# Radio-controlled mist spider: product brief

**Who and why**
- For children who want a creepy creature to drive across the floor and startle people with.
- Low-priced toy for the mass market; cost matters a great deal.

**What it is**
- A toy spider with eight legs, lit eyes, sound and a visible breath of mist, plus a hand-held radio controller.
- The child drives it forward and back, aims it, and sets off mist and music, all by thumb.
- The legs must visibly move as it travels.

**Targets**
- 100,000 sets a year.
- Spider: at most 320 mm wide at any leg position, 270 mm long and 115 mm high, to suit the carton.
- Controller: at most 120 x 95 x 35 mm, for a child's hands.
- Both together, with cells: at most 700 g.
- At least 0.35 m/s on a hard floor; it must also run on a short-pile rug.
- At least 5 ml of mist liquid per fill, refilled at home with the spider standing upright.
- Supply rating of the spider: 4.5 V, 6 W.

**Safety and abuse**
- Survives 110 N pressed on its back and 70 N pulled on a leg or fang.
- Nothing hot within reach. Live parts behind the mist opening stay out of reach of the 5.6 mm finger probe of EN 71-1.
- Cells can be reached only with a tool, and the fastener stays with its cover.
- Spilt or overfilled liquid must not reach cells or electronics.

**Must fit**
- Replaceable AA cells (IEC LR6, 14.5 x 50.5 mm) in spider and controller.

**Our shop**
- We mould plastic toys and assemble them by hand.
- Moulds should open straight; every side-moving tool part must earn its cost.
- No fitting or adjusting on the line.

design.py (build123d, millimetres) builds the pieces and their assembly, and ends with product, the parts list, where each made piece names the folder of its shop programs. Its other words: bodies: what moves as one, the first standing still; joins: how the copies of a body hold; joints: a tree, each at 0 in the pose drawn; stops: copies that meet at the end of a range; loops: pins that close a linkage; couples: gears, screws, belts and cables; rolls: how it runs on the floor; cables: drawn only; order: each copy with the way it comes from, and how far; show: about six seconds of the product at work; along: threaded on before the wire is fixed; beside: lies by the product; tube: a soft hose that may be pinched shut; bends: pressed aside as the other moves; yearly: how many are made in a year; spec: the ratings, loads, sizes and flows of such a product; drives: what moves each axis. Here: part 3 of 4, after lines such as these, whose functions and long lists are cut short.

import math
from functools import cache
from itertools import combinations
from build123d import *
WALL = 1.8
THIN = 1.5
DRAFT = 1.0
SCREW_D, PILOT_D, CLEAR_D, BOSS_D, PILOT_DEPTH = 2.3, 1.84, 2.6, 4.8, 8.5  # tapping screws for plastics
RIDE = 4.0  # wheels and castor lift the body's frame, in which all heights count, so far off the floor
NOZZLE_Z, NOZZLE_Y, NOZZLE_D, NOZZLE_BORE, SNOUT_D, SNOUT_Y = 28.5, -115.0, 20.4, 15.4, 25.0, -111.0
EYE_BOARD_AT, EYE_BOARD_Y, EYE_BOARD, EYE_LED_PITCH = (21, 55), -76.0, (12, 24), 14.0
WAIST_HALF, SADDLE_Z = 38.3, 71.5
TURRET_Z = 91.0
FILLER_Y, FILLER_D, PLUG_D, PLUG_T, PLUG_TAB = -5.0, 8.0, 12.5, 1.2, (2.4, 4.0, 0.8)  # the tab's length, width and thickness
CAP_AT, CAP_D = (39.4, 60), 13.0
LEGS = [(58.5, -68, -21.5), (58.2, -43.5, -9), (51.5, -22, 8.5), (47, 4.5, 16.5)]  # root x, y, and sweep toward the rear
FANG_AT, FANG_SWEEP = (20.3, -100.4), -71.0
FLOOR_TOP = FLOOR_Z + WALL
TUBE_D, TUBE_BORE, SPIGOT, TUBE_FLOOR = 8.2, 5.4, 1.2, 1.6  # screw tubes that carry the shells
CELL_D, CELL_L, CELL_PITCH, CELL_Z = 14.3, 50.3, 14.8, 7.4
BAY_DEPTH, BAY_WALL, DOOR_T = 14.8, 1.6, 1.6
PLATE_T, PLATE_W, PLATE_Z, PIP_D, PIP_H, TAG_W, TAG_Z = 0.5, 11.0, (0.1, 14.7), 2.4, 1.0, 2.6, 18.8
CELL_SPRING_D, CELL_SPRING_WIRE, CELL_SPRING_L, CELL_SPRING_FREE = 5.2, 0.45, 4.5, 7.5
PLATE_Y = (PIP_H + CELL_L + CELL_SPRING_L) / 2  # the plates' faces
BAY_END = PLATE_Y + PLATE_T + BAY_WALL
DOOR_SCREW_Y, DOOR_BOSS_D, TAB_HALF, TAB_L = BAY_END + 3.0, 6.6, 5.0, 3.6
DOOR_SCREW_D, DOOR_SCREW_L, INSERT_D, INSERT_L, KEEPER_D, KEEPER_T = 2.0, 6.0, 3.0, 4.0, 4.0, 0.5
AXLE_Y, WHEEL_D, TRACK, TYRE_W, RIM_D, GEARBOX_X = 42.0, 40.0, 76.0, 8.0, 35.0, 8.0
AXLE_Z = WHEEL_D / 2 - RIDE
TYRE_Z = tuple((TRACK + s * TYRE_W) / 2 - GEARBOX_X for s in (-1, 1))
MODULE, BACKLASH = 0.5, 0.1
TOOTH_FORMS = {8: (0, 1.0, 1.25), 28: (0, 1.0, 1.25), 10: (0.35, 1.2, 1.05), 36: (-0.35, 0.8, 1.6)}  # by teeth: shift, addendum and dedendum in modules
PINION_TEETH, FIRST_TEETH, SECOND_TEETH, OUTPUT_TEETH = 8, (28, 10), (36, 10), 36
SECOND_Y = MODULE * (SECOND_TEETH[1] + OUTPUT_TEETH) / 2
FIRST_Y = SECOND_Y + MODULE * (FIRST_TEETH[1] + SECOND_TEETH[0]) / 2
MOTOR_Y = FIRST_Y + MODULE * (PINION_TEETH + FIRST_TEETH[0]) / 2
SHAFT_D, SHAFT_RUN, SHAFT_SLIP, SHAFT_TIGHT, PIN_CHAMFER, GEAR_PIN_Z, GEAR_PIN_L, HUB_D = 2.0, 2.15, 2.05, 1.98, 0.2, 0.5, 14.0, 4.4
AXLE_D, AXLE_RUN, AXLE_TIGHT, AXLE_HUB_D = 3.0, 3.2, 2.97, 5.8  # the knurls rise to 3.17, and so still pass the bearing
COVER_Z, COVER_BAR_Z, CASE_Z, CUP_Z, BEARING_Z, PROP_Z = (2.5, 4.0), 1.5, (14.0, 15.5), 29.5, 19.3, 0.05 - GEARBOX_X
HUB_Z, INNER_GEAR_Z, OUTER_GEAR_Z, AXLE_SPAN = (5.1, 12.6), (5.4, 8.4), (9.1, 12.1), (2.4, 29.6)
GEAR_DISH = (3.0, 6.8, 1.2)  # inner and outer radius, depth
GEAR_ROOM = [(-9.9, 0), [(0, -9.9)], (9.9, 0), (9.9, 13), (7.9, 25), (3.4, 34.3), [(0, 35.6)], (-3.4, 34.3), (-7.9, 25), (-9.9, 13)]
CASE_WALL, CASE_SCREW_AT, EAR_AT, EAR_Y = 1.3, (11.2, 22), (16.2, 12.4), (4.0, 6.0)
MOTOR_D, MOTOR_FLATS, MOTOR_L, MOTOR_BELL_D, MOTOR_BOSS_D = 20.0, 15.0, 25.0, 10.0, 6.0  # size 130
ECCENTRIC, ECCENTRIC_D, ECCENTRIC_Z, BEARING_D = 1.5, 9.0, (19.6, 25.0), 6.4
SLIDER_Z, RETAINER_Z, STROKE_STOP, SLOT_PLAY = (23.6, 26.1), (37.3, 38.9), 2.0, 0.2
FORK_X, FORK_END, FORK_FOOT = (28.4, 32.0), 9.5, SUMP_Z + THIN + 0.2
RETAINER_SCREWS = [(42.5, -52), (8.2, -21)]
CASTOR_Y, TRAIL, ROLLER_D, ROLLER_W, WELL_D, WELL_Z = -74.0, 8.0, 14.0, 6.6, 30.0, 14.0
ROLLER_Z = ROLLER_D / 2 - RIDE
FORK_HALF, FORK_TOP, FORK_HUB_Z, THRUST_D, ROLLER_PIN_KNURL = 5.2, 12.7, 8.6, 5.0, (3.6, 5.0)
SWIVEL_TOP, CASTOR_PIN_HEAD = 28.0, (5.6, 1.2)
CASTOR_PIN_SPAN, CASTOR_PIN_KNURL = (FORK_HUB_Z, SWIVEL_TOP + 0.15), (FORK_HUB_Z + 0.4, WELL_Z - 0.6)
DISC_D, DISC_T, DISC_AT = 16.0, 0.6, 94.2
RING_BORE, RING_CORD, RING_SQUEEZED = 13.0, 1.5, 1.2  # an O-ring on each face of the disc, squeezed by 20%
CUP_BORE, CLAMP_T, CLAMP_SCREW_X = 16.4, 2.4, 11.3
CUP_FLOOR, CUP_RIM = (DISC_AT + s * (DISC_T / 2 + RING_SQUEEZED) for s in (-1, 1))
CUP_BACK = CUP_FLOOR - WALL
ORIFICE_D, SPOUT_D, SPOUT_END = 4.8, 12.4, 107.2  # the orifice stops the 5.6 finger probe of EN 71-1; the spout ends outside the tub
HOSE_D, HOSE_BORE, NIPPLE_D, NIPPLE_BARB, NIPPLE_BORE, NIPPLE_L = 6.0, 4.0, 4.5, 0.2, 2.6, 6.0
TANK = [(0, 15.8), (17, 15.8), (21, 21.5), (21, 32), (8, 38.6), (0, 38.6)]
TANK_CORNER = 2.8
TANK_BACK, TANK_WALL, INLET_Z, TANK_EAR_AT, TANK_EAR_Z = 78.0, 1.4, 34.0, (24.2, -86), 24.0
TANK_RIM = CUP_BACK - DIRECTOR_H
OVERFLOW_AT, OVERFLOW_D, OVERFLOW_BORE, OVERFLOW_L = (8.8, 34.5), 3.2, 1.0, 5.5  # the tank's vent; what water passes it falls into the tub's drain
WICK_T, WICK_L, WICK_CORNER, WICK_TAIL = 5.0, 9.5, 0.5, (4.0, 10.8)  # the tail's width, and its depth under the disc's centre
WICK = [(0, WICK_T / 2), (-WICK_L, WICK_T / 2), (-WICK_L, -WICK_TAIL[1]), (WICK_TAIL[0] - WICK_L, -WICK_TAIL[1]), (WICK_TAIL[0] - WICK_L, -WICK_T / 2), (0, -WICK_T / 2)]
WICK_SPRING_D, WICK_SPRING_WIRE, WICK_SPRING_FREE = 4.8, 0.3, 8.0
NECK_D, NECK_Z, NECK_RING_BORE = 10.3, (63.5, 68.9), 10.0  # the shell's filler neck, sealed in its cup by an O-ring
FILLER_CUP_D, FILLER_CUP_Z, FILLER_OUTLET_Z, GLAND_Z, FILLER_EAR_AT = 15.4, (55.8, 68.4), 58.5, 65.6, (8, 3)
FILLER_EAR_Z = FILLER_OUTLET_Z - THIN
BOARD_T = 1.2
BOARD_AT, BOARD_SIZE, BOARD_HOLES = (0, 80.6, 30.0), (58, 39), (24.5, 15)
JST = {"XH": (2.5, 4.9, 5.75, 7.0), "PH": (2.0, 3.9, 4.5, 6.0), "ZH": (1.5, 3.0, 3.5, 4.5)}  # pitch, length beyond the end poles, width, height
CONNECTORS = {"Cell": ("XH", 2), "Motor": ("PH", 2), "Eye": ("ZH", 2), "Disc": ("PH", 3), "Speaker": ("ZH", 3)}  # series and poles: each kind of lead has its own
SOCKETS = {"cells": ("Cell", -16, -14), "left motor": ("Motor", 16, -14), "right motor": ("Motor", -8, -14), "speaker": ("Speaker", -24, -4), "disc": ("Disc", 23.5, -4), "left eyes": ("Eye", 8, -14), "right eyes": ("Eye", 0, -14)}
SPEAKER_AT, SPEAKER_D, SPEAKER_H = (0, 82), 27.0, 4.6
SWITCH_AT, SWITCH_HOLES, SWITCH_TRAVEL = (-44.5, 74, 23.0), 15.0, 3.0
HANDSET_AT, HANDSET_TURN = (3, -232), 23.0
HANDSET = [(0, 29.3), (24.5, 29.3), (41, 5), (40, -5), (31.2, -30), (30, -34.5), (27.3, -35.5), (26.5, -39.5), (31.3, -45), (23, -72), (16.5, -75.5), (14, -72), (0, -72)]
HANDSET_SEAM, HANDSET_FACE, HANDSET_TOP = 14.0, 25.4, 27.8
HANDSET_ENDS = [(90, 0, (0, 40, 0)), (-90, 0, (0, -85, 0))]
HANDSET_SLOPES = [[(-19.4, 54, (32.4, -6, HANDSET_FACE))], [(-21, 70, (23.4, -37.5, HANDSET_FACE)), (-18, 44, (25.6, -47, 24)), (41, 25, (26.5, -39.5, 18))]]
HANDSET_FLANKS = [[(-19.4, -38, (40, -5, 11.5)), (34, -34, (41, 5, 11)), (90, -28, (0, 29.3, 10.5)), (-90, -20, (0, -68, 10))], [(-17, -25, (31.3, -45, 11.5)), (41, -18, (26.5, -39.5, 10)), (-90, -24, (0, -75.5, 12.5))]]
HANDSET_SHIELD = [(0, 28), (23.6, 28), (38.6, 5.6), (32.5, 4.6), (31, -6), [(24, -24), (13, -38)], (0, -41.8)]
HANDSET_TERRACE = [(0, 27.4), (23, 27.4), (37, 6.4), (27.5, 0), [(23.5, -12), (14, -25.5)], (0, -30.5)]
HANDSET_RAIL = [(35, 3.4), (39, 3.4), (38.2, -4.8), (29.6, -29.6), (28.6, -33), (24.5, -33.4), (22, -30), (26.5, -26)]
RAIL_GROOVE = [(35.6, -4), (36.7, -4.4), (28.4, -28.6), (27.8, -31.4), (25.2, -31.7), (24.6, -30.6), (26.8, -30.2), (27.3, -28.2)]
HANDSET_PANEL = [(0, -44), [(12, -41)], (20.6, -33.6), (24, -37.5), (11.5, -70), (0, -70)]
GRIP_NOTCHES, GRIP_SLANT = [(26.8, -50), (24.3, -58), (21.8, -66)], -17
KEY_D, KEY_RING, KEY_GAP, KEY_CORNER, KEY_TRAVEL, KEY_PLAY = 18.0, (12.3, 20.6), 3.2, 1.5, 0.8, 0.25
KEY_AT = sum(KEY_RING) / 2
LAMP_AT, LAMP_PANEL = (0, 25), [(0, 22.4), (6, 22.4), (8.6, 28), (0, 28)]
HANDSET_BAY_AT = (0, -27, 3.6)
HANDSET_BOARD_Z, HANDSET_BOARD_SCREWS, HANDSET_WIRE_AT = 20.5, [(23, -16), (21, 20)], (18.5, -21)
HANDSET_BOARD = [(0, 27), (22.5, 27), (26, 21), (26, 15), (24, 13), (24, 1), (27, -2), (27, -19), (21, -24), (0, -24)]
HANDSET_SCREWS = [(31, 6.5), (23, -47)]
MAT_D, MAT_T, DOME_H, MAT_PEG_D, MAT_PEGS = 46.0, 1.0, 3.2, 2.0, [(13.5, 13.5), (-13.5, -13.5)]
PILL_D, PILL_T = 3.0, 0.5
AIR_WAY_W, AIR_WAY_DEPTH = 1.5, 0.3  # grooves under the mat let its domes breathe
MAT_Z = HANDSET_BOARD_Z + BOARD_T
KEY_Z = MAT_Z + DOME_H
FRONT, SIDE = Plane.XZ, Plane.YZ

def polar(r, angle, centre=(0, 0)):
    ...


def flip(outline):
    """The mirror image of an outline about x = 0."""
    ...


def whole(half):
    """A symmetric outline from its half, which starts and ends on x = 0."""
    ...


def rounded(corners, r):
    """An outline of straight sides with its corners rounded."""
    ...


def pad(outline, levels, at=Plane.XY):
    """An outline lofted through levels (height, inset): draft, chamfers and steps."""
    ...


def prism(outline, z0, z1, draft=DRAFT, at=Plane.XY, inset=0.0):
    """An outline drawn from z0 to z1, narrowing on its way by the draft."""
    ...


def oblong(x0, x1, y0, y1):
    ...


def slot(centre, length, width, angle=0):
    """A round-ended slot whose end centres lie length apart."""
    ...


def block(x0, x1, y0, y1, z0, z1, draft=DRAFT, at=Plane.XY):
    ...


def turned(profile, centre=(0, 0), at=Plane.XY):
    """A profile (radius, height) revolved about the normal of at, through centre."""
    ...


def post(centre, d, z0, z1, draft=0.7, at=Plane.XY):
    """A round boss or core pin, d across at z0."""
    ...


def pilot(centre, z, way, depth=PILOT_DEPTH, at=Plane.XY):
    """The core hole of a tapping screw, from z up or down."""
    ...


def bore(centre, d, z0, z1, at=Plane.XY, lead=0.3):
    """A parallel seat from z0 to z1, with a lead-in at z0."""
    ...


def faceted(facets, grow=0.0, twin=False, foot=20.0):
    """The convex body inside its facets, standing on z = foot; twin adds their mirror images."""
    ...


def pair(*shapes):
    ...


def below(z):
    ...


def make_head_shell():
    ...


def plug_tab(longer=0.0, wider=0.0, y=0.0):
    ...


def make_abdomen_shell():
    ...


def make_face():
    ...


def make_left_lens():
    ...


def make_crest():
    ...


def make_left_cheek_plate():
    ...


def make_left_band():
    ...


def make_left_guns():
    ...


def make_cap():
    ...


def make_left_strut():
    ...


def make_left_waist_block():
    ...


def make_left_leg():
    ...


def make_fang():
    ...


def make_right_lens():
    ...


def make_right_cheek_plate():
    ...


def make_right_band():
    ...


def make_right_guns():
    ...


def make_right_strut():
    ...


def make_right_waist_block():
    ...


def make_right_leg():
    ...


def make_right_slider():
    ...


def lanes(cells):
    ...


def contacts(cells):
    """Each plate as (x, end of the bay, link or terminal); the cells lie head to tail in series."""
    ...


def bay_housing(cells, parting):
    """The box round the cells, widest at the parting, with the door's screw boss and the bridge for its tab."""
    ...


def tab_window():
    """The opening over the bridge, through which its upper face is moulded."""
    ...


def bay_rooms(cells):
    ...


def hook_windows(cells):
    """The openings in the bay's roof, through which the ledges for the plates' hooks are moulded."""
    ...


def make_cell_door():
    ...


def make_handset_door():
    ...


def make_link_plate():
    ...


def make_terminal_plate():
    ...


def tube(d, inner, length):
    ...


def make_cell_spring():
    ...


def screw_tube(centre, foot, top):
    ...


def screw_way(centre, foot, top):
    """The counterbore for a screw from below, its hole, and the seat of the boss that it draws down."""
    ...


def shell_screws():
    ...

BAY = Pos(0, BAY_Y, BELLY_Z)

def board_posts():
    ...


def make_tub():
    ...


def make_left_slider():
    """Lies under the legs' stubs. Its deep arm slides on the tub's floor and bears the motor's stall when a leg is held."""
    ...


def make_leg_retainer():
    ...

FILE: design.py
# ---------------------------------------------------------------- gearbox and wheel
def teeth(count, z0, z1):
    """An involute spur gear. Pinions have flanks that run straight in under the base circle, and show a gap on y; wheels show a tooth."""
    (shift, addendum, dedendum), angle, pinion = TOOTH_FORMS[count], math.radians(20), count < 17
    pitch = MODULE * count / 2
    base, root, tip = pitch * math.cos(angle), pitch - MODULE * dedendum, pitch + MODULE * addendum
    involute = lambda a: math.tan(a) - a
    thick = MODULE * (math.pi / 2 + 2 * shift * math.tan(angle)) - BACKLASH / 2
    half = lambda r: math.degrees(thick / (2 * pitch) + involute(angle) - involute(math.acos(min(base / r, 1))))
    start = base if pinion else root
    mid, outline = (start + tip) / 2, []
    for k in range(count):
        a = 90 + 360 * (k + 0.5 * pinion) / count
        flank = lambda s: [polar(root, a + s * (half(base) - 2))] * pinion + [polar(start, a + s * half(start)), [polar(mid, a + s * half(mid))], polar(tip, a + s * half(tip))]
        outline += flank(-1) + flank(1)[::-1]
    return prism(outline, z0, z1, 0)


def make_first_gear():
    with BuildPart() as gear:
        add([teeth(FIRST_TEETH[0], *OUTER_GEAR_Z), teeth(FIRST_TEETH[1], HUB_Z[0], OUTER_GEAR_Z[0]), post((0, 0), HUB_D, OUTER_GEAR_Z[1], HUB_Z[1])])
        add(bore((0, 0), SHAFT_RUN, HUB_Z[1], HUB_Z[0]), mode=Mode.SUBTRACT)
    return gear.part


def make_second_gear():
    with BuildPart() as gear:
        add([teeth(SECOND_TEETH[0], *INNER_GEAR_Z), teeth(SECOND_TEETH[1], INNER_GEAR_Z[1], HUB_Z[1]), post((0, 0), HUB_D, INNER_GEAR_Z[0], HUB_Z[0])])
        add([bore((0, 0), SHAFT_RUN, *HUB_Z), gear_dish(INNER_GEAR_Z[0], 1)], mode=Mode.SUBTRACT)
    return gear.part


def gear_dish(z, way):
    """The coring between hub and rim."""
    inner, outer, depth = GEAR_DISH
    return turned([(inner, z), (outer, z), (outer - 0.2, z + way * depth), (inner + 0.2, z + way * depth)])


def make_output_gear():
    with BuildPart() as gear:
        add([teeth(OUTPUT_TEETH, *OUTER_GEAR_Z), post((0, 0), AXLE_HUB_D, OUTER_GEAR_Z[1], HUB_Z[1])])
        add([bore((0, 0), AXLE_TIGHT, HUB_Z[1], OUTER_GEAR_Z[0]), gear_dish(OUTER_GEAR_Z[1], -1)], mode=Mode.SUBTRACT)
    return gear.part


def motor_outline(grow):
    r, flat = MOTOR_D / 2 + grow, MOTOR_FLATS / 2 + grow
    x = math.sqrt(r * r - flat * flat)
    return [(x, -flat), [(r, 0)], (x, flat), (-x, flat), [(-r, 0)], (-x, -flat)]


GEAR_AXES = [(0, 0), (0, SECOND_Y), (0, FIRST_Y)]
HUBS = list(zip(GEAR_AXES, (AXLE_HUB_D, HUB_D, HUB_D)))
CASE_SCREWS = [(s * CASE_SCREW_AT[0], CASE_SCREW_AT[1]) for s in (1, -1)]


def make_gear_case():
    split, (low, high) = COVER_Z[1], CASE_Z
    motor = Plane.XY.shift_origin((0, MOTOR_Y, 0))
    with BuildPart() as case:
        add(prism(GEAR_ROOM, high, split, 0.8, inset=-CASE_WALL - 0.1))
        add([post(c, BOSS_D + 0.1, high, split) for c in CASE_SCREWS])
        add(pad(motor_outline(CASE_WALL + 0.3), [(low, 0.02), (high, 0), (CUP_Z, 0.15)], motor))
        add([post(GEAR_AXES[0], BEARING_D, high, BEARING_Z), *(block(s * 10.5, s * (EAR_AT[0] + 3), *EAR_Y, high, EAR_AT[1] - 2.6, 0.55) for s in (1, -1))])
        shelf = SLIDER_Z[1] + 0.2 - AXLE_Z
        add(block(-FORK_END, FORK_END, shelf, shelf + 1.6, high, FORK_X[1] - GEARBOX_X, 0.55))  # holds the slider's fork down
        add(prism(GEAR_ROOM, split, low, 0.7, inset=-0.05), mode=Mode.SUBTRACT)
        add([post(c, d, low, HUB_Z[1] + 0.2) for c, d in HUBS])
        add(pad(motor_outline(0.12), [(high, 0), (CUP_Z - 0.4, -0.13), (CUP_Z, -0.45)], motor), mode=Mode.SUBTRACT)
        add([post((0, MOTOR_Y), MOTOR_BOSS_D + 0.05, low, high, 0), bore(GEAR_AXES[0], AXLE_RUN, HUB_Z[1] + 0.2, BEARING_Z)], mode=Mode.SUBTRACT)
        add([bore(c, SHAFT_SLIP, HUB_Z[1] + 0.2, GEAR_PIN_Z + GEAR_PIN_L + 0.2) for c in GEAR_AXES[1:]] + [pilot(c, split, 1, 9.5) for c in CASE_SCREWS], mode=Mode.SUBTRACT)
        # The ears are slotted, so that they mould without a slide
        add([prism([(s * EAR_AT[0] - CLEAR_D / 2 - 0.1, EAR_AT[1] - 4), (s * EAR_AT[0] + CLEAR_D / 2 + 0.1, EAR_AT[1] - 4), (s * EAR_AT[0] + CLEAR_D / 2, EAR_AT[1]), [(s * EAR_AT[0], EAR_AT[1] + CLEAR_D / 2)], (s * EAR_AT[0] - CLEAR_D / 2, EAR_AT[1])], -EAR_Y[1] - 1, 1 - EAR_Y[0], 0, FRONT) for s in (1, -1)], mode=Mode.SUBTRACT)
    return case.part


def make_gear_cover():
    """The gear pins are pressed into it; the case carries their other ends."""
    low, high = COVER_Z
    floors = (low - 0.25, GEAR_PIN_Z, GEAR_PIN_Z)
    with BuildPart() as cover:
        add(prism(GEAR_ROOM, high, low, inset=-CASE_WALL))
        add(prism(slot((0, CASE_SCREW_AT[1]), 2 * CASE_SCREW_AT[0], BOSS_D + 0.2), high, COVER_BAR_Z))  # a bar from screw to screw, under the prop
        add(prism(GEAR_ROOM, high, high + 0.8, 5, inset=0.05) - prism(GEAR_ROOM, high + 0.8, high, 5, inset=1.0))  # spigot
        add([s for (c, d), floor in zip(HUBS, floors) for s in (post(c, d, high, HUB_Z[0] - 0.2), post(c, d, low, floor - 1))])
        add(post(GEAR_AXES[2], HUB_D - 0.6, GEAR_PIN_Z - 1, PROP_Z))  # the two gearboxes prop each other here under load
        add([bore(c, d, HUB_Z[0] - 0.2, floor) for c, d, floor in zip(GEAR_AXES, (AXLE_RUN, SHAFT_TIGHT, SHAFT_TIGHT), floors)], mode=Mode.SUBTRACT)
        add([post(c, CLEAR_D, COVER_BAR_Z, high, 0) for c in CASE_SCREWS], mode=Mode.SUBTRACT)
    return cover.part


AXLE_KNURLS = [(OUTER_GEAR_Z[0], HUB_Z[1] - 0.2), (ECCENTRIC_Z[0] + 1.5, AXLE_SPAN[1] - 1)]


def pin(z0, z1, d=SHAFT_D):
    r, c = d / 2, PIN_CHAMFER
    with BuildPart() as part:
        add(turned([(0, z0), (r - c, z0), (r, z0 + c), (r, z1 - c), (r - c, z1), (0, z1)]))
    return part.part


def make_axle():
    return pin(*AXLE_SPAN, AXLE_D)


def make_wheel():
    (inner, outer), web = TYRE_Z, ECCENTRIC_Z[1]
    r, hub = RIM_D / 2, AXLE_SPAN[1] + 0.4
    with BuildPart() as wheel:
        bead = [(r - 0.03, outer - 2.2), (r + 0.3, outer - 1.5), (r + 0.25, outer - 1.1)]  # keeps the tyre from walking off
        add(turned([(0, web), (r + 0.8, web), (r + 0.8, inner), (r + 0.05, inner), *bead, (r - 0.45, outer), (r - 1.4, outer), (r - 1.55, web + THIN), (3.1, web + THIN), (3.0, hub), (0, hub)]))
        add([Rot(0, 0, 72 * k) * block(2.5, r - 1, -0.55, 0.55, web + 1, hub - 0.5, 0.55) for k in range(5)])
        add([post(polar(10, 72 * k + 36), 7.5, web, web + THIN, 0) for k in range(5)], mode=Mode.SUBTRACT)
        add(turned([(0, web), (ECCENTRIC_D / 2, web), (ECCENTRIC_D / 2 - 0.06, ECCENTRIC_Z[0] + 0.3), (ECCENTRIC_D / 2 - 0.35, ECCENTRIC_Z[0]), (0, ECCENTRIC_Z[0])], (0, ECCENTRIC)))
        add([bore((0, 0), AXLE_TIGHT, ECCENTRIC_Z[0], hub), post((0, 2.4 * ECCENTRIC), 2.0, ECCENTRIC_Z[0], web)], mode=Mode.SUBTRACT)
    return wheel.part


def make_tyre():
    """Drawn as moulded: it is stretched by 0.7 onto the rim."""
    (inner, outer), r = TYRE_Z, WHEEL_D / 2
    with BuildPart() as tyre:
        add(turned([(RIM_D / 2 - 0.3, inner), (r - 0.8, inner), [(r - 0.23, inner + 0.23)], (r, inner + 0.8), (r - 0.04, inner + TYRE_W / 2), (r - 0.1, outer - 0.8), [(r - 0.33, outer - 0.23)], (r - 0.9, outer), (RIM_D / 2 - 0.4, outer)]))
        add([Rot(0, 0, 15 * k + 7.5) * block(r - 0.7, r + 1, -0.55, 0.55, inner + 2, outer + 1, -DRAFT) for k in range(24)], mode=Mode.SUBTRACT)
    return tyre.part


# ---------------------------------------------------------------- castor
def make_castor_fork():
    """Only its small greased thrust ring touches the well's roof."""
    z, top = ROLLER_Z, FORK_TOP
    cheek = [(-3.4, top - 1), (TRAIL + 3.3, top - 1), (TRAIL + 3, z + 0.3), [(TRAIL, z - 3)], (TRAIL - 2.6, z - 1.5), (-3.2, FORK_HUB_Z - 0.6)]
    with BuildPart() as fork:
        add(prism(oblong(-FORK_HALF - 0.2, FORK_HALF + 0.2, -3.6, TRAIL + 3.4), top, top - 2))
        add(pair(prism(cheek, 1, 8, 0, SIDE) & block(ROLLER_W / 2 + 0.1, FORK_HALF + 0.15, -10, 14, top - 1, z - 4, 0.55)))
        add([block(-FORK_HALF + 0.5, FORK_HALF - 0.5, -3.1, 3.1, top - 1, FORK_HUB_Z), post((0, 0), THRUST_D, top, WELL_Z - 0.05)])
        add([bore((0, 0), AXLE_TIGHT, WELL_Z - 0.05, FORK_HUB_Z), post((TRAIL, z), SHAFT_TIGHT, -8, 8, 0, SIDE)], mode=Mode.SUBTRACT)
    return fork.part

def castor_pin_profile():
    (foot, neck), (head_d, head_h), r, c = CASTOR_PIN_SPAN, CASTOR_PIN_HEAD, AXLE_D / 2, PIN_CHAMFER
    return [(0, foot), (r - c, foot), (r, foot + c), (r, neck - c), (r + c, neck), (head_d / 2, neck), (head_d / 2, neck + head_h - 2 * c), (head_d / 2 - 2 * c, neck + head_h), (0, neck + head_h)]


def make_castor_pin():
    with BuildPart() as swivel:
        add(turned(castor_pin_profile()))
    return swivel.part


def make_roller_pin():
    return pin(-FORK_HALF, FORK_HALF)


def make_castor_roller():
    r, w = ROLLER_D / 2, ROLLER_W / 2
    side = [(2.2, w), (2.4, 0.8), (r - 1.8, 0.8), (r - 1.6, w - 0.3), (r - 0.8, w - 0.3)]
    with BuildPart() as roller:
        add(turned([(SHAFT_RUN / 2, -w), (SHAFT_RUN / 2, w), *side, [(r, 0)], *((a, -b) for a, b in reversed(side))]))
    return roller.part


# ---------------------------------------------------------------- mist unit
def nipple(z0, z1, centre):
    r, way = NIPPLE_D / 2, math.copysign(1, z1 - z0)
    barb = [(r, z1 - way * 2.6), (r + NIPPLE_BARB, z1 - way * 2.2), (r - 0.2, z1)]
    return turned([(0, z0), (r + 0.05, z0), *barb, (0, z1)], centre, FRONT)


def tank_outline():
    return rounded(whole(TANK), TANK_CORNER)


def tank_room():
    room = prism(tank_outline(), TANK_RIM, TANK_BACK + TANK_WALL, at=FRONT, inset=TANK_WALL)
    return room.fillet(TANK_WALL / 2, room.faces().sort_by(Axis.Y)[-1].edges())


def make_tank():
    """Lies behind and round the disc, open toward the atomiser's cup, which is welded on as its lid."""
    (x, y), floor = TANK_EAR_AT, TANK_BACK + TANK_WALL
    with BuildPart() as tank:
        add(prism(tank_outline(), TANK_RIM, TANK_BACK, at=FRONT))
        fillet(tank.faces().sort_by(Axis.Y)[-1].edges(), TANK_WALL)
        add([nipple(TANK_BACK, TANK_BACK - NIPPLE_L, (0, INLET_Z)), post(OVERFLOW_AT, OVERFLOW_D, TANK_BACK, TANK_BACK - OVERFLOW_L, DRAFT, FRONT)])
        # The ears are slotted, so that they mould without a slide
        add(block(-x - 3.2, x + 3.2, TANK_EAR_Z, TANK_EAR_Z + WALL, TANK_RIM, -y - 2.6, 0.6, FRONT))
        add(pair(prism([(x - CLEAR_D / 2 - 0.1, y + 4), (x - CLEAR_D / 2, y), [(x, y - CLEAR_D / 2)], (x + CLEAR_D / 2, y), (x + CLEAR_D / 2 + 0.1, y + 4)], TANK_EAR_Z - 0.5, TANK_EAR_Z + 3, 0)), mode=Mode.SUBTRACT)
        add(tank_room(), mode=Mode.SUBTRACT)
        add(post((0, NOZZLE_Z), WICK_SPRING_D - 1, floor, floor + 2.5, 3, FRONT))  # peg for the wick's spring
        add([post(OVERFLOW_AT, OVERFLOW_BORE, TANK_BACK - OVERFLOW_L, floor + 0.5, -2, FRONT), post((0, INLET_Z), NIPPLE_BORE, floor, TANK_BACK - NIPPLE_L, 0.55, FRONT)], mode=Mode.SUBTRACT)
    return tank.part


def filler_cup_room():
    """The gland of the O-ring, and the sump under the neck."""
    centre, floor = (0, FILLER_Y), FILLER_OUTLET_Z - NIPPLE_BORE / 2 - 0.1
    return [bore(centre, NECK_D + 2 * RING_SQUEEZED, FILLER_CUP_Z[1], GLAND_Z), post(centre, NECK_D + 0.5, GLAND_Z, floor, DRAFT)]


def make_filler_cup():
    (low, high), r, z = FILLER_CUP_Z, FILLER_CUP_D / 2, FILLER_OUTLET_Z
    front = r - FILLER_Y
    with BuildPart() as cup:
        add(turned([(0, low), (r - 1.5, low), (r - 0.03, low + 1.2), (r, z), (r - 0.1, high), (0, high)], (0, FILLER_Y)))
        add([nipple(front - 1.5, front + NIPPLE_L, (0, z)), prism(slot((0, FILLER_EAR_AT[1]), 2 * FILLER_EAR_AT[0], 6), z, FILLER_EAR_Z)])
        add([*filler_cup_room(), post((0, z), NIPPLE_BORE, front + NIPPLE_L, front - 4, 0.55, FRONT), *pair(post(FILLER_EAR_AT, CLEAR_D, FILLER_EAR_Z, z, 0))], mode=Mode.SUBTRACT)
    return cup.part


def make_filler_plug():
    r, stem = PLUG_D / 2, FILLER_D / 2
    bead = [(stem, -1.8), (stem + 0.35, -2.6), (stem + 0.35, -3.6), (stem - 0.7, -5.5)]  # the sealing bead, 0.7 larger than the neck
    with BuildPart() as plug:
        add(turned([(0, PLUG_T), (r - 0.3, PLUG_T), (r, PLUG_T - 0.3), (r, 0), (stem, 0), *bead, (stem - 1.5, -5.5), (stem - 1.6, -0.3), (0, -0.3)]))
        add(prism(plug_tab(), PLUG_T - PLUG_TAB[2], PLUG_T, 0))
    return plug.part


def clamp_outline():
    r, (x, y) = CUP_BORE / 2 + THIN, (CLAMP_SCREW_X, NOZZLE_Z)
    side = [polar(r, -40, (0, y)), polar(2.6, -55, (x, y)), [(x + 2.6, y)], polar(2.6, 55, (x, y)), polar(r, 40, (0, y))]
    return [*side, [(0, y + r)], *flip(side), [(0, y - r)]]


def wick_way():
    w = WICK_T / 2 + 0.2
    return pad(oblong(-w, w, NOZZLE_Z - w, NOZZLE_Z + w), [(CUP_BACK, -0.4), (CUP_BACK + 0.4, 0), (CUP_FLOOR, 0)], FRONT)


def make_atomiser_cup():
    """The disc's seat, and the tank's lid."""
    centre, lid = (0, NOZZLE_Z), tank_outline()
    with BuildPart() as cup:
        add([prism(lid, CUP_BACK, CUP_BACK + TANK_WALL, at=FRONT), prism(clamp_outline(), CUP_BACK, CUP_RIM, DRAFT, FRONT)])
        add(pair(post((CLAMP_SCREW_X, NOZZLE_Z), BOSS_D, CUP_BACK, CUP_BACK - 4, at=FRONT)))
        add(prism(lid, CUP_BACK, CUP_BACK - 1.4, 3, FRONT, TANK_WALL + 0.05) - prism(lid, CUP_BACK - 1.4, CUP_BACK, 3, FRONT, TANK_WALL + 1.1))  # tongue of the welded seam
        add(pad(lid, [(CUP_BACK, 0.25), (TANK_RIM, 0.55)], FRONT) - pad(lid, [(CUP_BACK, 1.1), (TANK_RIM, 0.8)], FRONT))  # energy director
        add([bore(centre, CUP_BORE, CUP_RIM, CUP_FLOOR, FRONT), wick_way()], mode=Mode.SUBTRACT)
        add(pair(pilot((CLAMP_SCREW_X, NOZZLE_Z), CUP_RIM, -1, 7, FRONT)), mode=Mode.SUBTRACT)
    return cup.part


def lead_groove():
    """The way for the disc's leads, behind the clamp, where no finger reaches their joints."""
    return block(-1.3, 1.3, NOZZLE_Z + 4, NOZZLE_Z + CUP_BORE, CUP_RIM, CUP_RIM + 1.1, DRAFT, FRONT)


def make_atomiser_clamp():
    centre, top, r = (0, NOZZLE_Z), CUP_RIM + CLAMP_T, SPOUT_D / 2 - 1.4
    with BuildPart() as clamp:
        add([prism(clamp_outline(), CUP_RIM, top, DRAFT, FRONT), post(centre, SPOUT_D, top, SPOUT_END, 0.6, FRONT)])
        add(turned([(0, CUP_RIM), (ORIFICE_D / 2, CUP_RIM), (ORIFICE_D / 2, CUP_RIM + 0.9), (r, top + 0.6), (r + 0.2, SPOUT_END), (0, SPOUT_END)], centre, FRONT), mode=Mode.SUBTRACT)
        add([lead_groove(), *pair(post((CLAMP_SCREW_X, NOZZLE_Z), CLEAR_D, CUP_RIM, top, 0, FRONT))], mode=Mode.SUBTRACT)
    return clamp.part


def make_wick():
    """Its tail hangs in the water, and its head is sprung against the disc."""
    with BuildPart() as wick:
        add(prism(WICK, 0, WICK_T, 0))
        fillet(wick.edges().filter_by(Axis.Z), WICK_CORNER)
    return wick.part


WICK_SPRING_L = DISC_AT - DISC_T / 2 - WICK_L - TANK_BACK - TANK_WALL


def make_wick_spring():
    return tube(WICK_SPRING_D, WICK_SPRING_D - 2 * WICK_SPRING_WIRE, WICK_SPRING_L)


# ---------------------------------------------------------------- boards
def board(outline, holes):
    with BuildPart() as part:
        add(prism(outline, 0, BOARD_T, 0))
        add([post(c, d, 0, BOARD_T, 0) for c, d in holes], mode=Mode.SUBTRACT)
    return part.part


def clipped(w, h, c):
    return whole([(0, -h / 2), (w / 2 - c, -h / 2), (w / 2, c - h / 2), (w / 2, h / 2 - c), (w / 2 - c, h / 2), (0, h / 2)])


BOARD_HOLE_D = 2.5
MAIN_BOARD = clipped(*BOARD_SIZE, 1.5), [((x - BOARD_AT[0], y - BOARD_AT[1]), BOARD_HOLE_D) for x, y in board_posts()]
EYE_BOARD_SHAPE = clipped(*EYE_BOARD, 3), [((0, 0), BOARD_HOLE_D)]
HANDSET_BOARD_SHAPE = whole(HANDSET_BOARD), [((s * x, y), BOARD_HOLE_D) for x, y in HANDSET_BOARD_SCREWS for s in (1, -1)] + [(c, MAT_PEG_D + 0.1) for c in MAT_PEGS]


def make_main_board():
    return board(*MAIN_BOARD)


def make_eye_board():
    return board(*EYE_BOARD_SHAPE)


def make_handset_board():
    return board(*HANDSET_BOARD_SHAPE)


# ---------------------------------------------------------------- handset
HANDSET_BAY = Pos(*HANDSET_BAY_AT) * Rot(0, 0, 180)
KEY_TURNS = (0, 90, 180, 270)
DOMES = [(0, 0)] + [polar(KEY_AT, 90 + a) for a in KEY_TURNS]


def arc_key_outline():
    """A quarter of the ring less the gaps, with round corners."""
    side = []
    for r, inner in zip((KEY_RING[0] + KEY_CORNER, KEY_RING[1] - KEY_CORNER), (True, False)):
        angle = 45 + math.degrees(math.asin((KEY_GAP / 2 + KEY_CORNER) / r))
        start, end = (angle - 180, -45) if inner else (-45, angle)
        a, b, c = (polar(KEY_CORNER, turn, polar(r, angle)) for turn in (start, (start + end) / 2, end))
        side += [a, [b], c]
    return [*side, [(0, KEY_RING[1])], *flip(side), [(0, KEY_RING[0])]]


def handset_mass(slopes, grow, foot, top):
    head, grips = (faceted([*facets, *HANDSET_ENDS, (0, 90, (0, 0, top))], grow, True, foot) for facets in slopes)
    return head.fuse(grips & block(-50, 50, -90, -30, -5, 40, 0))


@cache
def handset_roof(grow=0.0):
    """The slopes of the handset's face."""
    return handset_mass(HANDSET_SLOPES, grow, 5.0, HANDSET_FACE)


def handset_room(grow):
    """The front half's inside, grown outward by grow."""
    return [prism(whole(HANDSET), HANDSET_SEAM - 1, HANDSET_FACE, inset=WALL - grow) & handset_roof(grow - WALL),
            prism(whole([(0, 26.8), (22.6, 26.8), (33, 8), (26, 0), [(22.5, -12), (13.5, -24.5)], (0, -29)]), HANDSET_SEAM + 4, HANDSET_TOP - WALL + grow, DRAFT, inset=0.3 - grow),
            *pair(post(HANDSET_BOARD_SCREWS[0], 5.6 + 2 * grow, MAT_Z, HANDSET_FACE - 0.8 + grow, DRAFT))]  # room over the screws' heads


def make_handset_front():
    half = lambda outline: [*outline[:-2], [*outline[-2], outline[-1], *flip(outline[-2])], *flip(outline[1:-2])][1:]
    with BuildPart() as front:
        add(prism(whole(HANDSET), HANDSET_SEAM, HANDSET_TOP) & handset_roof())
        add(pad(half(HANDSET_SHIELD), [(HANDSET_FACE - 5, -0.4), (HANDSET_FACE - 0.5, -0.2), (HANDSET_TOP - 0.8, 0.7)]))
        add(pad(half(HANDSET_TERRACE), [(HANDSET_FACE, 0), (HANDSET_TOP - 0.8, 0.3), (HANDSET_TOP, 0.9)]))
        add(prism(whole(LAMP_PANEL), HANDSET_TOP - 0.4, HANDSET_TOP + 1, -30), mode=Mode.SUBTRACT)
        add(pair(prism(HANDSET_RAIL, HANDSET_SEAM + 3, HANDSET_TOP) & handset_roof(1.1)))
        add(pair(prism(RAIL_GROOVE, HANDSET_SEAM + 3, HANDSET_TOP, 0) - handset_roof(0.6)), mode=Mode.SUBTRACT)
        add(pad(whole(HANDSET_PANEL), [(HANDSET_FACE - 3, -0.2), (HANDSET_FACE - 0.5, 0), (HANDSET_FACE + 0.8, 0.6)]))
        add(pair(*(Pos(*c) * Rot(0, 0, GRIP_SLANT) * block(-4.5, 6, -2.1, 2.1, HANDSET_SEAM + 1, HANDSET_FACE + 1, -DRAFT) - handset_roof(-0.6) for c in GRIP_NOTCHES)), mode=Mode.SUBTRACT)
        add(handset_room(0), mode=Mode.SUBTRACT)
        # Ring that clamps the mat, and screw bosses
        add(post((0, 0), MAT_D + 0.6, HANDSET_TOP - 1, MAT_Z + MAT_T - 0.1) - post((0, 0), MAT_D - 1.8, MAT_Z, HANDSET_TOP) - post(LAMP_AT, 5, MAT_Z, HANDSET_TOP))
        head, grip = (post(c, BOSS_D, HANDSET_SEAM - SPIGOT, HANDSET_TOP - 1.5, -0.6) for c in HANDSET_SCREWS)
        add(pair(head, grip & handset_roof(-WALL / 2)))
        add(pair(*(pilot(c, HANDSET_SEAM - SPIGOT, 1) for c in HANDSET_SCREWS)), mode=Mode.SUBTRACT)
        keys = [Rot(0, 0, a) * prism(arc_key_outline(), HANDSET_TOP - WALL - 0.05, HANDSET_TOP + 1, 0, inset=-KEY_PLAY) for a in KEY_TURNS]
        add([*keys, post((0, 0), KEY_D + 2 * KEY_PLAY, KEY_Z, HANDSET_TOP + 1, 0), post(LAMP_AT, 3.2, MAT_Z, HANDSET_TOP + 1, 0)], mode=Mode.SUBTRACT)
    return front.part


def door_recess(grow):
    half = CELL_PITCH + BAY_WALL + 0.4 + grow
    return HANDSET_BAY * block(-half, half, -BAY_END - TAB_L - 1.6 - grow, DOOR_SCREW_Y + TAB_L + 3.6 + grow, -HANDSET_BAY_AT[2], grow, 2)


@cache
def handset_belly(grow=0.0):
    """The back half, whose flanks slope in under the fingers."""
    return prism(whole(HANDSET), HANDSET_SEAM, -1, inset=-grow) & handset_mass(HANDSET_FLANKS, grow, -grow, HANDSET_FACE)


def make_handset_back():
    with BuildPart() as case:
        add(handset_belly())
        add(handset_belly(-WALL), mode=Mode.SUBTRACT)
        # Door recess, cell bay, board posts and screw tubes
        add([s & handset_belly(-0.6) for s in (door_recess(THIN), *pair(*(screw_tube(c, 0, HANDSET_SEAM) for c in HANDSET_SCREWS)))])
        add(door_recess(0), mode=Mode.SUBTRACT)
        add([HANDSET_BAY * s for s in bay_housing(2, 0.8)])
        add(pair(*(post(c, BOSS_D + 0.3, 0, HANDSET_BOARD_Z) - (below(HANDSET_SEAM / 2) - handset_belly(-0.6)) for c in HANDSET_BOARD_SCREWS)))
        add([post(p, 3, HANDSET_BAY_AT[2] + BAY_DEPTH + 1, HANDSET_BOARD_Z) for p in (DOMES[0], DOMES[3])])
        add([HANDSET_BAY * s for s in (*bay_rooms(2), *hook_windows(2), tab_window())], mode=Mode.SUBTRACT)
        add([w for x, y in HANDSET_SCREWS for s in (1, -1) for w in screw_way((s * x, y), -1, HANDSET_SEAM)], mode=Mode.SUBTRACT)
        add(pair(*(pilot(c, HANDSET_BOARD_Z, -1, 12) for c in HANDSET_BOARD_SCREWS)), mode=Mode.SUBTRACT)
    return case.part


KEY_FLANGE, KEY_H = HANDSET_TOP - WALL - KEY_Z, 5.0


def make_arc_key():
    outline = arc_key_outline()
    with BuildPart() as key:
        add([prism(outline, 0, KEY_FLANGE, 0, inset=-0.9), pad(outline, [(0, 0), (KEY_H - 0.8, 0.06), (KEY_H - 0.2, 0.4), (KEY_H, 1.0)])])
        add(prism(outline, 0, KEY_H - THIN, inset=1.2), mode=Mode.SUBTRACT)
        add(post((0, KEY_AT), 3, 0, KEY_H - 1, -DRAFT))
    return key.part


def make_centre_key():
    r = KEY_D / 2
    with BuildPart() as key:
        add(turned([(0, 0), (1.5, 0), (1.6, KEY_H - 1.2), (r - 1.3, KEY_H - 1.7), (r - 1.2, 0), (r + 0.9, 0), (r + 0.9, KEY_FLANGE), (r, KEY_FLANGE), (r - 0.06, KEY_H - 0.8), (r - 0.8, KEY_H - 0.1), [(r / 2, KEY_H + 0.3)], (1, KEY_H + 0.45), (0, KEY_H + 0.45)]))
    return key.part


def make_key_mat():
    with BuildPart() as mat:
        add([post((0, 0), MAT_D, 0, MAT_T, 0), *(post(c, MAT_PEG_D, 0, -BOARD_T, 0) for c in MAT_PEGS)])
        add([turned([(0, MAT_T), (4.2, MAT_T), (2.5, DOME_H - 0.7), (2.4, DOME_H), (0, DOME_H)], c) for c in DOMES])
        add([turned([(0, 0), (3.7, 0), (3.5, MAT_T - 0.2), (2.1, DOME_H - 1.25), (1.8, DOME_H - 1.25), (1.7, KEY_TRAVEL + PILL_T), (0, KEY_TRAVEL + PILL_T)], c) for c in DOMES], mode=Mode.SUBTRACT)
        add([Rot(0, 0, turn) * block(-MAT_D, MAT_D, -AIR_WAY_W / 2, AIR_WAY_W / 2, 0, AIR_WAY_DEPTH) for turn in KEY_TURNS[:2]], mode=Mode.SUBTRACT)
    return mat.part


# ---------------------------------------------------------------- bought parts
def tapping_screw(d, length):
    r = d / 2
    with BuildPart() as screw:
        add(turned([(0, -length), (0.2 * r, -length), (r, 0.8 * d - length), (r, 0), (0.955 * d, 0), (0.955 * d, 0.48 * d), (0.63 * d, 0.83 * d), (0, 0.83 * d)]))
        add([block(-a * d, a * d, -b * d, b * d, 0.83 * d, 0.35 * d, 8) for a, b in ((0.45, 0.12), (0.12, 0.45))], mode=Mode.SUBTRACT)
    return screw.part


def make_door_screw():
    """ISO 7045, cross recess."""
    r = DOOR_SCREW_D / 2
    with BuildPart() as screw:
        add(turned([(0, -DOOR_SCREW_L), (r - 0.25, -DOOR_SCREW_L), (r, 0.25 - DOOR_SCREW_L), (r, 0), (2, 0), (2, 0.7), (1.2, 1.6), (0, 1.6)]))
        add([block(-a, a, -b, b, 1.6, 0.7, 8) for a, b in ((0.9, 0.25), (0.25, 0.9))], mode=Mode.SUBTRACT)
    return screw.part


def make_door_insert():
    with BuildPart() as insert:
        add(turned([(DOOR_SCREW_D / 2, 0), (INSERT_D / 2, 0), (INSERT_D / 2, -INSERT_L), (DOOR_SCREW_D / 2, -INSERT_L)]))
    return insert.part


def o_ring(inner):
    with BuildPart() as ring:
        Torus((inner + RING_CORD) / 2, RING_CORD / 2)
    return ring.part


def make_motor_case():
    with BuildPart() as case:
        add([prism(motor_outline(0), -MOTOR_L, 0, 0), post((0, 0), MOTOR_BELL_D, -MOTOR_L - 2, -MOTOR_L, 0), post((0, 0), MOTOR_BOSS_D, 0, 1.6, 0)])
        add(post((0, 0), SHAFT_D + 0.1, -MOTOR_L, 1.6, 0), mode=Mode.SUBTRACT)
    return case.part


def make_motor_rotor():
    return pin(0.1 - MOTOR_L, 9.5)


def make_pinion():
    with BuildPart() as pinion:
        add(teeth(PINION_TEETH, OUTER_GEAR_Z[0] - 0.3, CASE_Z[0] - 0.6))
        add(post((0, 0), SHAFT_D - 0.01, 0, 20, 0), mode=Mode.SUBTRACT)
    return pinion.part


def make_cell():
    r = CELL_D / 2
    with BuildPart() as cell:
        add(turned([(0, 0), (r - 0.4, 0), (r, 0.5), (r, CELL_L - 1.7), (r - 0.4, CELL_L - 1.2), (2.55, CELL_L - 1.2), (2.55, CELL_L), (0, CELL_L)]))
    return cell.part


def rod(d, length):
    with BuildPart() as part:
        Cylinder(d / 2, length, align=(Align.CENTER, Align.CENTER, Align.MIN))
    return part.part


def make_speaker():
    r = SPEAKER_D / 2
    with BuildPart() as speaker:
        add(turned([(0, 1.2), (r - 3, 0.6), (r - 1.2, 0.6), (r - 1.2, 0), (r, 0), (r, 2), (r - 4, 3), (7, 3), (7, SPEAKER_H), (0, SPEAKER_H)]))
    return speaker.part


def make_switch_body():
    with BuildPart() as body:
        add([block(-2.9, 2.9, -9.7, 9.7, 0, 0.5, 0), block(-2.9, 2.9, -5.3, 5.3, 0.5, 5, 0), *(block(-0.4, 0.4, y - 0.2, y + 0.2, 5, 8, 0) for y in (-3, 0, 3))])
        add([block(-1.55, 1.55, -1.5 - SWITCH_TRAVEL / 2, 1.5 + SWITCH_TRAVEL / 2, 0, 1, 0), block(-2.25, 2.25, -4.6, 4.6, 1, 3.1, 0), *(post((0, s * SWITCH_HOLES / 2), 2.2, 0, 0.5, 0) for s in (1, -1))], mode=Mode.SUBTRACT)
    return body.part


def make_switch_knob():
    with BuildPart() as knob:
        add([block(-1.5, 1.5, -1.5, 1.5, -7.5, 1.05, 0), block(-2.2, 2.2, -3, 3, 1.05, 3.05, 0)])
    return knob.part


def connector(kind):
    """Half the distance between a JST connector's end poles, its half length, half width and height."""
    series, poles = CONNECTORS[kind]
    pitch, beyond, width, height = JST[series]
    return (poles - 1) * pitch / 2, ((poles - 1) * pitch + beyond) / 2, width / 2, height


def make_socket(kind):
    """A top-entry header."""
    _, x, y, h = connector(kind)
    with BuildPart() as socket:
        add(block(-x, x, -y, y, 0, h, 0))
        add([block(0.5 - x, x - 0.5, 0.5 - y, y - 0.5, 1.5, h, 0), block(-0.55, 0.55, y - 0.75, y + 0.05, 2.5, h, 0)], mode=Mode.SUBTRACT)
    return socket.part


def make_plug(kind):
    _, x, y, h = connector(kind)
    with BuildPart() as plug:
        add([block(0.48 - x, x - 0.48, 0.48 - y, y - 0.48, 1.5, h, 0), block(-0.5, 0.5, y - 0.75, y - 0.05, 3, h, 0), block(0.05 - x, x - 0.05, -y, y, h, h + 2, 0)])
    return plug.part


def make_lamp():
    with BuildPart() as lamp:
        add(turned([(0, 0), (1.9, 0), (1.9, 1), (1.5, 1), (1.5, 3.7), [(1.06, 4.76)], (0, 5.2)]))
    return lamp.part


def make_hose():
    """Falls all the way from the filler to the tank. Drawn as sold: it is stretched by a fifth over the barbs."""
    low, high = Vector(0, 0.4 - TANK_BACK, INLET_Z), Vector(0, FILLER_Y - FILLER_CUP_D / 2 - 0.4, FILLER_OUTLET_Z)
    a, b = low + (0, NIPPLE_L + 1, 0), high - (0, NIPPLE_L + 1, 0)
    first = Edge.make_tangent_arc(a, (0, 1, 0), (a + b) / 2)
    path = Wire([Edge.make_line(low, a), first, Edge.make_tangent_arc((a + b) / 2, first % 1, b), Edge.make_line(b, high)])
    with BuildPart() as hose:
        with BuildSketch(Plane(low, z_dir=(0, 1, 0))):
            Circle(HOSE_D / 2)
            Circle(HOSE_BORE / 2, mode=Mode.SUBTRACT)
        sweep(path=path)
    return hose.part


# ---------------------------------------------------------------- places
SIDES = {"left": 1, "right": -1}
BODY = Pos(0, 0, RIDE)
GEARBOXES = [BODY * Plane((s * GEARBOX_X, AXLE_Y, AXLE_Z), x_dir=(0, s, 0), z_dir=(s, 0, 0)).location for s in (1, -1)]
MOTORS = [box * Pos(0, MOTOR_Y, CASE_Z[1]) * Rot(0, 180, 0) for box in GEARBOXES]
ATOMISER = BODY * Pos(0, 0, NOZZLE_Z) * FRONT.location
CASTOR = BODY * Pos(0, CASTOR_Y)
SWITCH_PLACE = BODY * Pos(*SWITCH_AT)
REMOTE = Pos(*HANDSET_AT) * Rot(0, 0, HANDSET_TURN)
BAYS = [(BODY * BAY, 3), (REMOTE * HANDSET_BAY, 2)]
EYE_BOARDS = [BODY * Pos(s * EYE_BOARD_AT[0], EYE_BOARD_Y + BOARD_T, EYE_BOARD_AT[1]) * FRONT.location for s in (1, -1)]
PLUGS = {name: BODY * Pos(*BOARD_AT) * Pos(x, y, BOARD_T) for name, (_, x, y) in SOCKETS.items()}
PLUG_PLACES = {kind: [PLUGS[name] for name in SOCKETS if SOCKETS[name][0] == kind] for kind in CONNECTORS}
OVER = Rot(180, 0, 0)
DOOR_BOSSES = [bay * Pos(0, DOOR_SCREW_Y) for bay, _ in BAYS]


def facing_in(x, side, y, z=0.0):
    """A place at one end of a cell bay, its z along the bay toward the other end."""
    return Plane((x, side * y, z), x_dir=(side, 0, 0), z_dir=(0, -side, 0)).location


def plates(link):
    return [bay * facing_in(x, side, PLATE_Y + PLATE_T) for bay, n in BAYS for x, side, kind in contacts(n) if kind == link]


def minus_ends(y):
    return [bay * facing_in(x, 1 if k % 2 else -1, y, CELL_Z) for bay, n in BAYS for k, x in enumerate(lanes(n))]


def from_below(centre, z):
    return Pos(*centre, z - SPIGOT - TUBE_FLOOR) * OVER


SCREWS = {
    "left case": [GEARBOXES[0] * Pos(*c, COVER_BAR_Z) * OVER for c in CASE_SCREWS],
    "right case": [GEARBOXES[1] * Pos(*c, COVER_BAR_Z) * OVER for c in CASE_SCREWS],
    "gearboxes": [BODY * Pos(s * (GEARBOX_X + EAR_AT[1]), AXLE_Y + t * EAR_AT[0], AXLE_Z + EAR_Y[1]) for s in (1, -1) for t in (1, -1)],
    "clamp": [ATOMISER * Pos(s * CLAMP_SCREW_X, 0, CUP_RIM + CLAMP_T) for s in (1, -1)],
    "tank": [BODY * Pos(s * TANK_EAR_AT[0], TANK_EAR_AT[1], TANK_EAR_Z + WALL) for s in (1, -1)],
    "retainer": [BODY * Pos(s * x, y, RETAINER_Z[1]) for x, y in RETAINER_SCREWS for s in (1, -1)],
    "filler": [BODY * Pos(s * FILLER_EAR_AT[0], FILLER_EAR_AT[1], FILLER_OUTLET_Z) for s in (1, -1)],
    "board": [BODY * Pos(*c, BOARD_AT[2] + BOARD_T) for c in board_posts()[:2]],
    "eyes": [place * OVER for place in EYE_BOARDS],
    "head": [BODY * from_below(c, z) for c, z in shell_screws()[:2]],
    "abdomen": [BODY * from_below(c, z) for c, z in shell_screws()[2:]],
    "handset board": [REMOTE * Pos(s * x, y, MAT_Z) for x, y in HANDSET_BOARD_SCREWS for s in (1, -1)],
    "handset": [REMOTE * from_below((s * x, y), HANDSET_SEAM) for x, y in HANDSET_SCREWS for s in (1, -1)],
}

if __name__ == "__main__":
    left_leg, right_leg, fang, cap, cell, cell_spring = make_left_leg(), make_right_leg(), make_fang(), make_cap(), make_cell(), make_cell_spring()
    gear_case, gear_cover, first_gear, second_gear, output_gear = make_gear_case(), make_gear_cover(), make_first_gear(), make_second_gear(), make_output_gear()
    axle, wheel, tyre, gear_pin, pinion, motor_case, motor_rotor = make_axle(), make_wheel(), make_tyre(), pin(0, GEAR_PIN_L), make_pinion(), make_motor_case(), make_motor_rotor()
    link_plate, terminal_plate, eye_board = make_link_plate(), make_terminal_plate(), make_eye_board()
    sockets, plugs = ({kind: make(kind) for kind in CONNECTORS} for make in (make_socket, make_plug))
    disc_ring, arc_key, screw, switch_screw = o_ring(RING_BORE), make_arc_key(), tapping_screw(SCREW_D, 8), tapping_screw(2, 5)
    door_screw, door_insert, door_keeper, pill = make_door_screw(), make_door_insert(), tube(KEEPER_D, DOOR_SCREW_D, KEEPER_T), rod(PILL_D, PILL_T)
    roller_axis = CASTOR * Plane((0, TRAIL, ROLLER_Z), x_dir=(0, 1, 0), z_dir=(1, 0, 0)).location
    assembly = Compound(children=[
        BODY * make_tub(),  # Tub-1
        BODY * make_head_shell(),  # Head shell-1
        BODY * make_abdomen_shell(),  # Abdomen shell-1
        BODY * make_face(),  # Face-1
        BODY * make_crest(),  # Crest-1
        BODY * make_left_lens(),  # Left lens-1
        BODY * make_right_lens(),  # Right lens-1
        BODY * make_left_cheek_plate(),  # Left cheek plate-1
        BODY * make_right_cheek_plate(),  # Right cheek plate-1
        BODY * make_left_band(),  # Left band-1
        BODY * make_right_band(),  # Right band-1
        BODY * make_left_guns(),  # Left guns-1
        BODY * make_right_guns(),  # Right guns-1
        BODY * make_left_strut(),  # Left strut-1
        BODY * make_right_strut(),  # Right strut-1
        BODY * make_left_waist_block(),  # Left waist block-1

        BODY * make_right_waist_block(),  # Right waist block-1
        *[BODY * Pos(s * CAP_AT[0], CAP_AT[1], TURRET_Z) * cap for s in (1, -1)],  # Cap
        *[BODY * Pos(s * FANG_AT[0], FANG_AT[1]) * Rot(0, 0, s * (FANG_SWEEP + 90) - 90) * fang for s in (1, -1)],  # Fang
        *[BODY * Pos(x, y) * Rot(0, 0, sweep) * left_leg for x, y, sweep in LEGS],  # Left leg
        *[BODY * Pos(-x, y) * Rot(0, 0, -sweep) * right_leg for x, y, sweep in LEGS],  # Right leg
        BODY * make_left_slider(),  # Left slider-1
        BODY * make_right_slider(),  # Right slider-1
        BODY * make_leg_retainer(),  # Leg retainer-1
        *[box * gear_case for box in GEARBOXES],  # Gear case
        *[box * gear_cover for box in GEARBOXES],  # Gear cover
        *[box * Pos(*c, GEAR_PIN_Z) * gear_pin for box in GEARBOXES for c in GEAR_AXES[1:]],  # Gear pin
        *[box * Pos(0, FIRST_Y) * first_gear for box in GEARBOXES],  # First gear
        *[box * Pos(0, SECOND_Y) * second_gear for box in GEARBOXES],  # Second gear
        *[box * output_gear for box in GEARBOXES],  # Output gear
        *[box * axle for box in GEARBOXES],  # Axle
        *[box * wheel for box in GEARBOXES],  # Wheel
        *[box * tyre for box in GEARBOXES],  # Tyre
        *[place * motor_case for place in MOTORS],  # Motor case
        *[place * motor_rotor for place in MOTORS],  # Motor rotor
        *[box * Pos(0, MOTOR_Y) * pinion for box in GEARBOXES],  # Motor pinion
        CASTOR * make_castor_fork(),  # Castor fork-1
        CASTOR * make_castor_pin(),  # Castor pin-1
        roller_axis * make_castor_roller(),  # Castor roller-1
        roller_axis * make_roller_pin(),  # Roller pin-1
        BODY * make_filler_cup(),  # Filler cup-1
        BODY * Pos(0, FILLER_Y, GLAND_Z + RING_CORD / 2) * o_ring(NECK_RING_BORE),  # Filler ring-1
        BODY * Pos(0, FILLER_Y, SADDLE_Z - PLUG_T) * make_filler_plug(),  # Filler plug-1
        BODY * make_hose(),  # Hose-1
        BODY * make_tank(),  # Tank-1
        BODY * make_atomiser_cup(),  # Atomiser cup-1
        BODY * make_atomiser_clamp(),  # Atomiser clamp-1
        *[ATOMISER * Pos(0, 0, DISC_AT + s * (DISC_T + RING_SQUEEZED) / 2) * disc_ring for s in (-1, 1)],  # Disc ring
        ATOMISER * Pos(0, 0, DISC_AT - DISC_T / 2) * rod(DISC_D, DISC_T),  # Mist disc-1
        ATOMISER * Pos(WICK_T / 2, 0, DISC_AT - DISC_T / 2) * Rot(0, -90, 0) * make_wick(),  # Wick-1
        ATOMISER * Pos(0, 0, TANK_BACK + TANK_WALL) * make_wick_spring(),  # Wick spring-1
        BODY * Pos(*BOARD_AT) * make_main_board(),  # Main board-1
        *[place * sockets["Cell"] for place in PLUG_PLACES["Cell"]],  # Cell socket
        *[place * sockets["Motor"] for place in PLUG_PLACES["Motor"]],  # Motor socket
        *[place * sockets["Eye"] for place in PLUG_PLACES["Eye"]],  # Eye socket
        *[place * sockets["Disc"] for place in PLUG_PLACES["Disc"]],  # Disc socket
        *[place * sockets["Speaker"] for place in PLUG_PLACES["Speaker"]],  # Speaker socket
        *[place * plugs["Cell"] for place in PLUG_PLACES["Cell"]],  # Cell plug
        *[place * plugs["Motor"] for place in PLUG_PLACES["Motor"]],  # Motor plug
        *[place * plugs["Eye"] for place in PLUG_PLACES["Eye"]],  # Eye plug
        *[place * plugs["Disc"] for place in PLUG_PLACES["Disc"]],  # Disc plug
        *[place * plugs["Speaker"] for place in PLUG_PLACES["Speaker"]],  # Speaker plug
        *[place * eye_board for place in EYE_BOARDS],  # Eye board
        BODY * Pos(*SPEAKER_AT, FLOOR_TOP) * make_speaker(),  # Speaker-1
        SWITCH_PLACE * make_switch_body(),  # Switch body-1
        SWITCH_PLACE * Pos(0, -SWITCH_TRAVEL / 2) * make_switch_knob(),  # Switch knob-1
        *[SWITCH_PLACE * Pos(0, s * SWITCH_HOLES / 2, 0.5) * switch_screw for s in (1, -1)],  # Switch screw
        *[place * link_plate for place in plates(True)],  # Link plate
        *[place * terminal_plate for place in plates(False)],  # Terminal plate
        *[place * cell_spring for place in minus_ends(PLATE_Y)],  # Cell spring
        *[place * cell for place in minus_ends(PLATE_Y - CELL_SPRING_L)],  # Cell
        BODY * BAY * make_cell_door(),  # Cell door-1
        *[boss * Pos(0, 0, KEEPER_T) * OVER * door_insert for boss in DOOR_BOSSES],  # Door insert
        *[boss * door_keeper for boss in DOOR_BOSSES],  # Retaining washer
        *[boss * Pos(0, 0, -DOOR_T) * OVER * door_screw for boss in DOOR_BOSSES],  # Door screw
        REMOTE * make_handset_back(),  # Handset back-1
        REMOTE * make_handset_front(),  # Handset front-1
        REMOTE * HANDSET_BAY * make_handset_door(),  # Handset door-1
        REMOTE * Pos(0, 0, HANDSET_BOARD_Z) * make_handset_board(),  # Handset board-1
        REMOTE * Pos(*LAMP_AT, MAT_Z) * make_lamp(),  # Handset lamp-1
        REMOTE * Pos(0, 0, MAT_Z) * make_key_mat(),  # Key mat-1
        *[REMOTE * Pos(*c, MAT_Z + KEY_TRAVEL) * pill for c in DOMES],  # Contact pill
        REMOTE * Pos(0, 0, KEY_Z) * make_centre_key(),  # Centre key-1
        *[REMOTE * Pos(0, 0, KEY_Z) * Rot(0, 0, a) * arc_key for a in KEY_TURNS],  # Arc key
        *[place * screw for places in SCREWS.values() for place in places],  # Screw
    ])


# ---------------------------------------------------------------- the product
UP, DOWN, AHEAD, ASTERN = [0, 0, 1], [0, 0, -1], [0, -1, 0], [0, 1, 0]
RED, BLACK, SLATE, GREY = "#e0141c plastic", "#242628 plastic", "#3e4144 plastic", "#6c7074 plastic"
WHITE, BLUE, NATURAL = "#eeeef0 plastic", "#1596c8 plastic", "#f1efe4 plastic"


def made(name, material, finish):
    return {name: {"folder": name.lower().replace(" ", "_"), "material": material, "finish": finish}}


def copies(name, *numbers):
    return [f"{name}-{n}" for n in numbers]


def screws(job):
    first = sum(len(SCREWS[name]) for name in list(SCREWS)[: list(SCREWS).index(job)])
    return copies("Screw", *range(first + 1, first + 1 + len(SCREWS[job])))


def put(names, way=None, travel=40, **more):
    return {"put": [names] if isinstance(names, str) else names, **({"from": way, "travel": travel} if way else {}), **more}


def group(name, steps, way, travel):
    return [{"group": name, "steps": steps}, put("@" + name, way, travel)]


def spot(place, *xyz):
    return [round(v, 2) for v in (place * Pos(*xyz)).position]


def aboard(*points):
    """Points of the body's frame, as they stand over the floor."""
    return [spot(BODY, *p) for p in points]
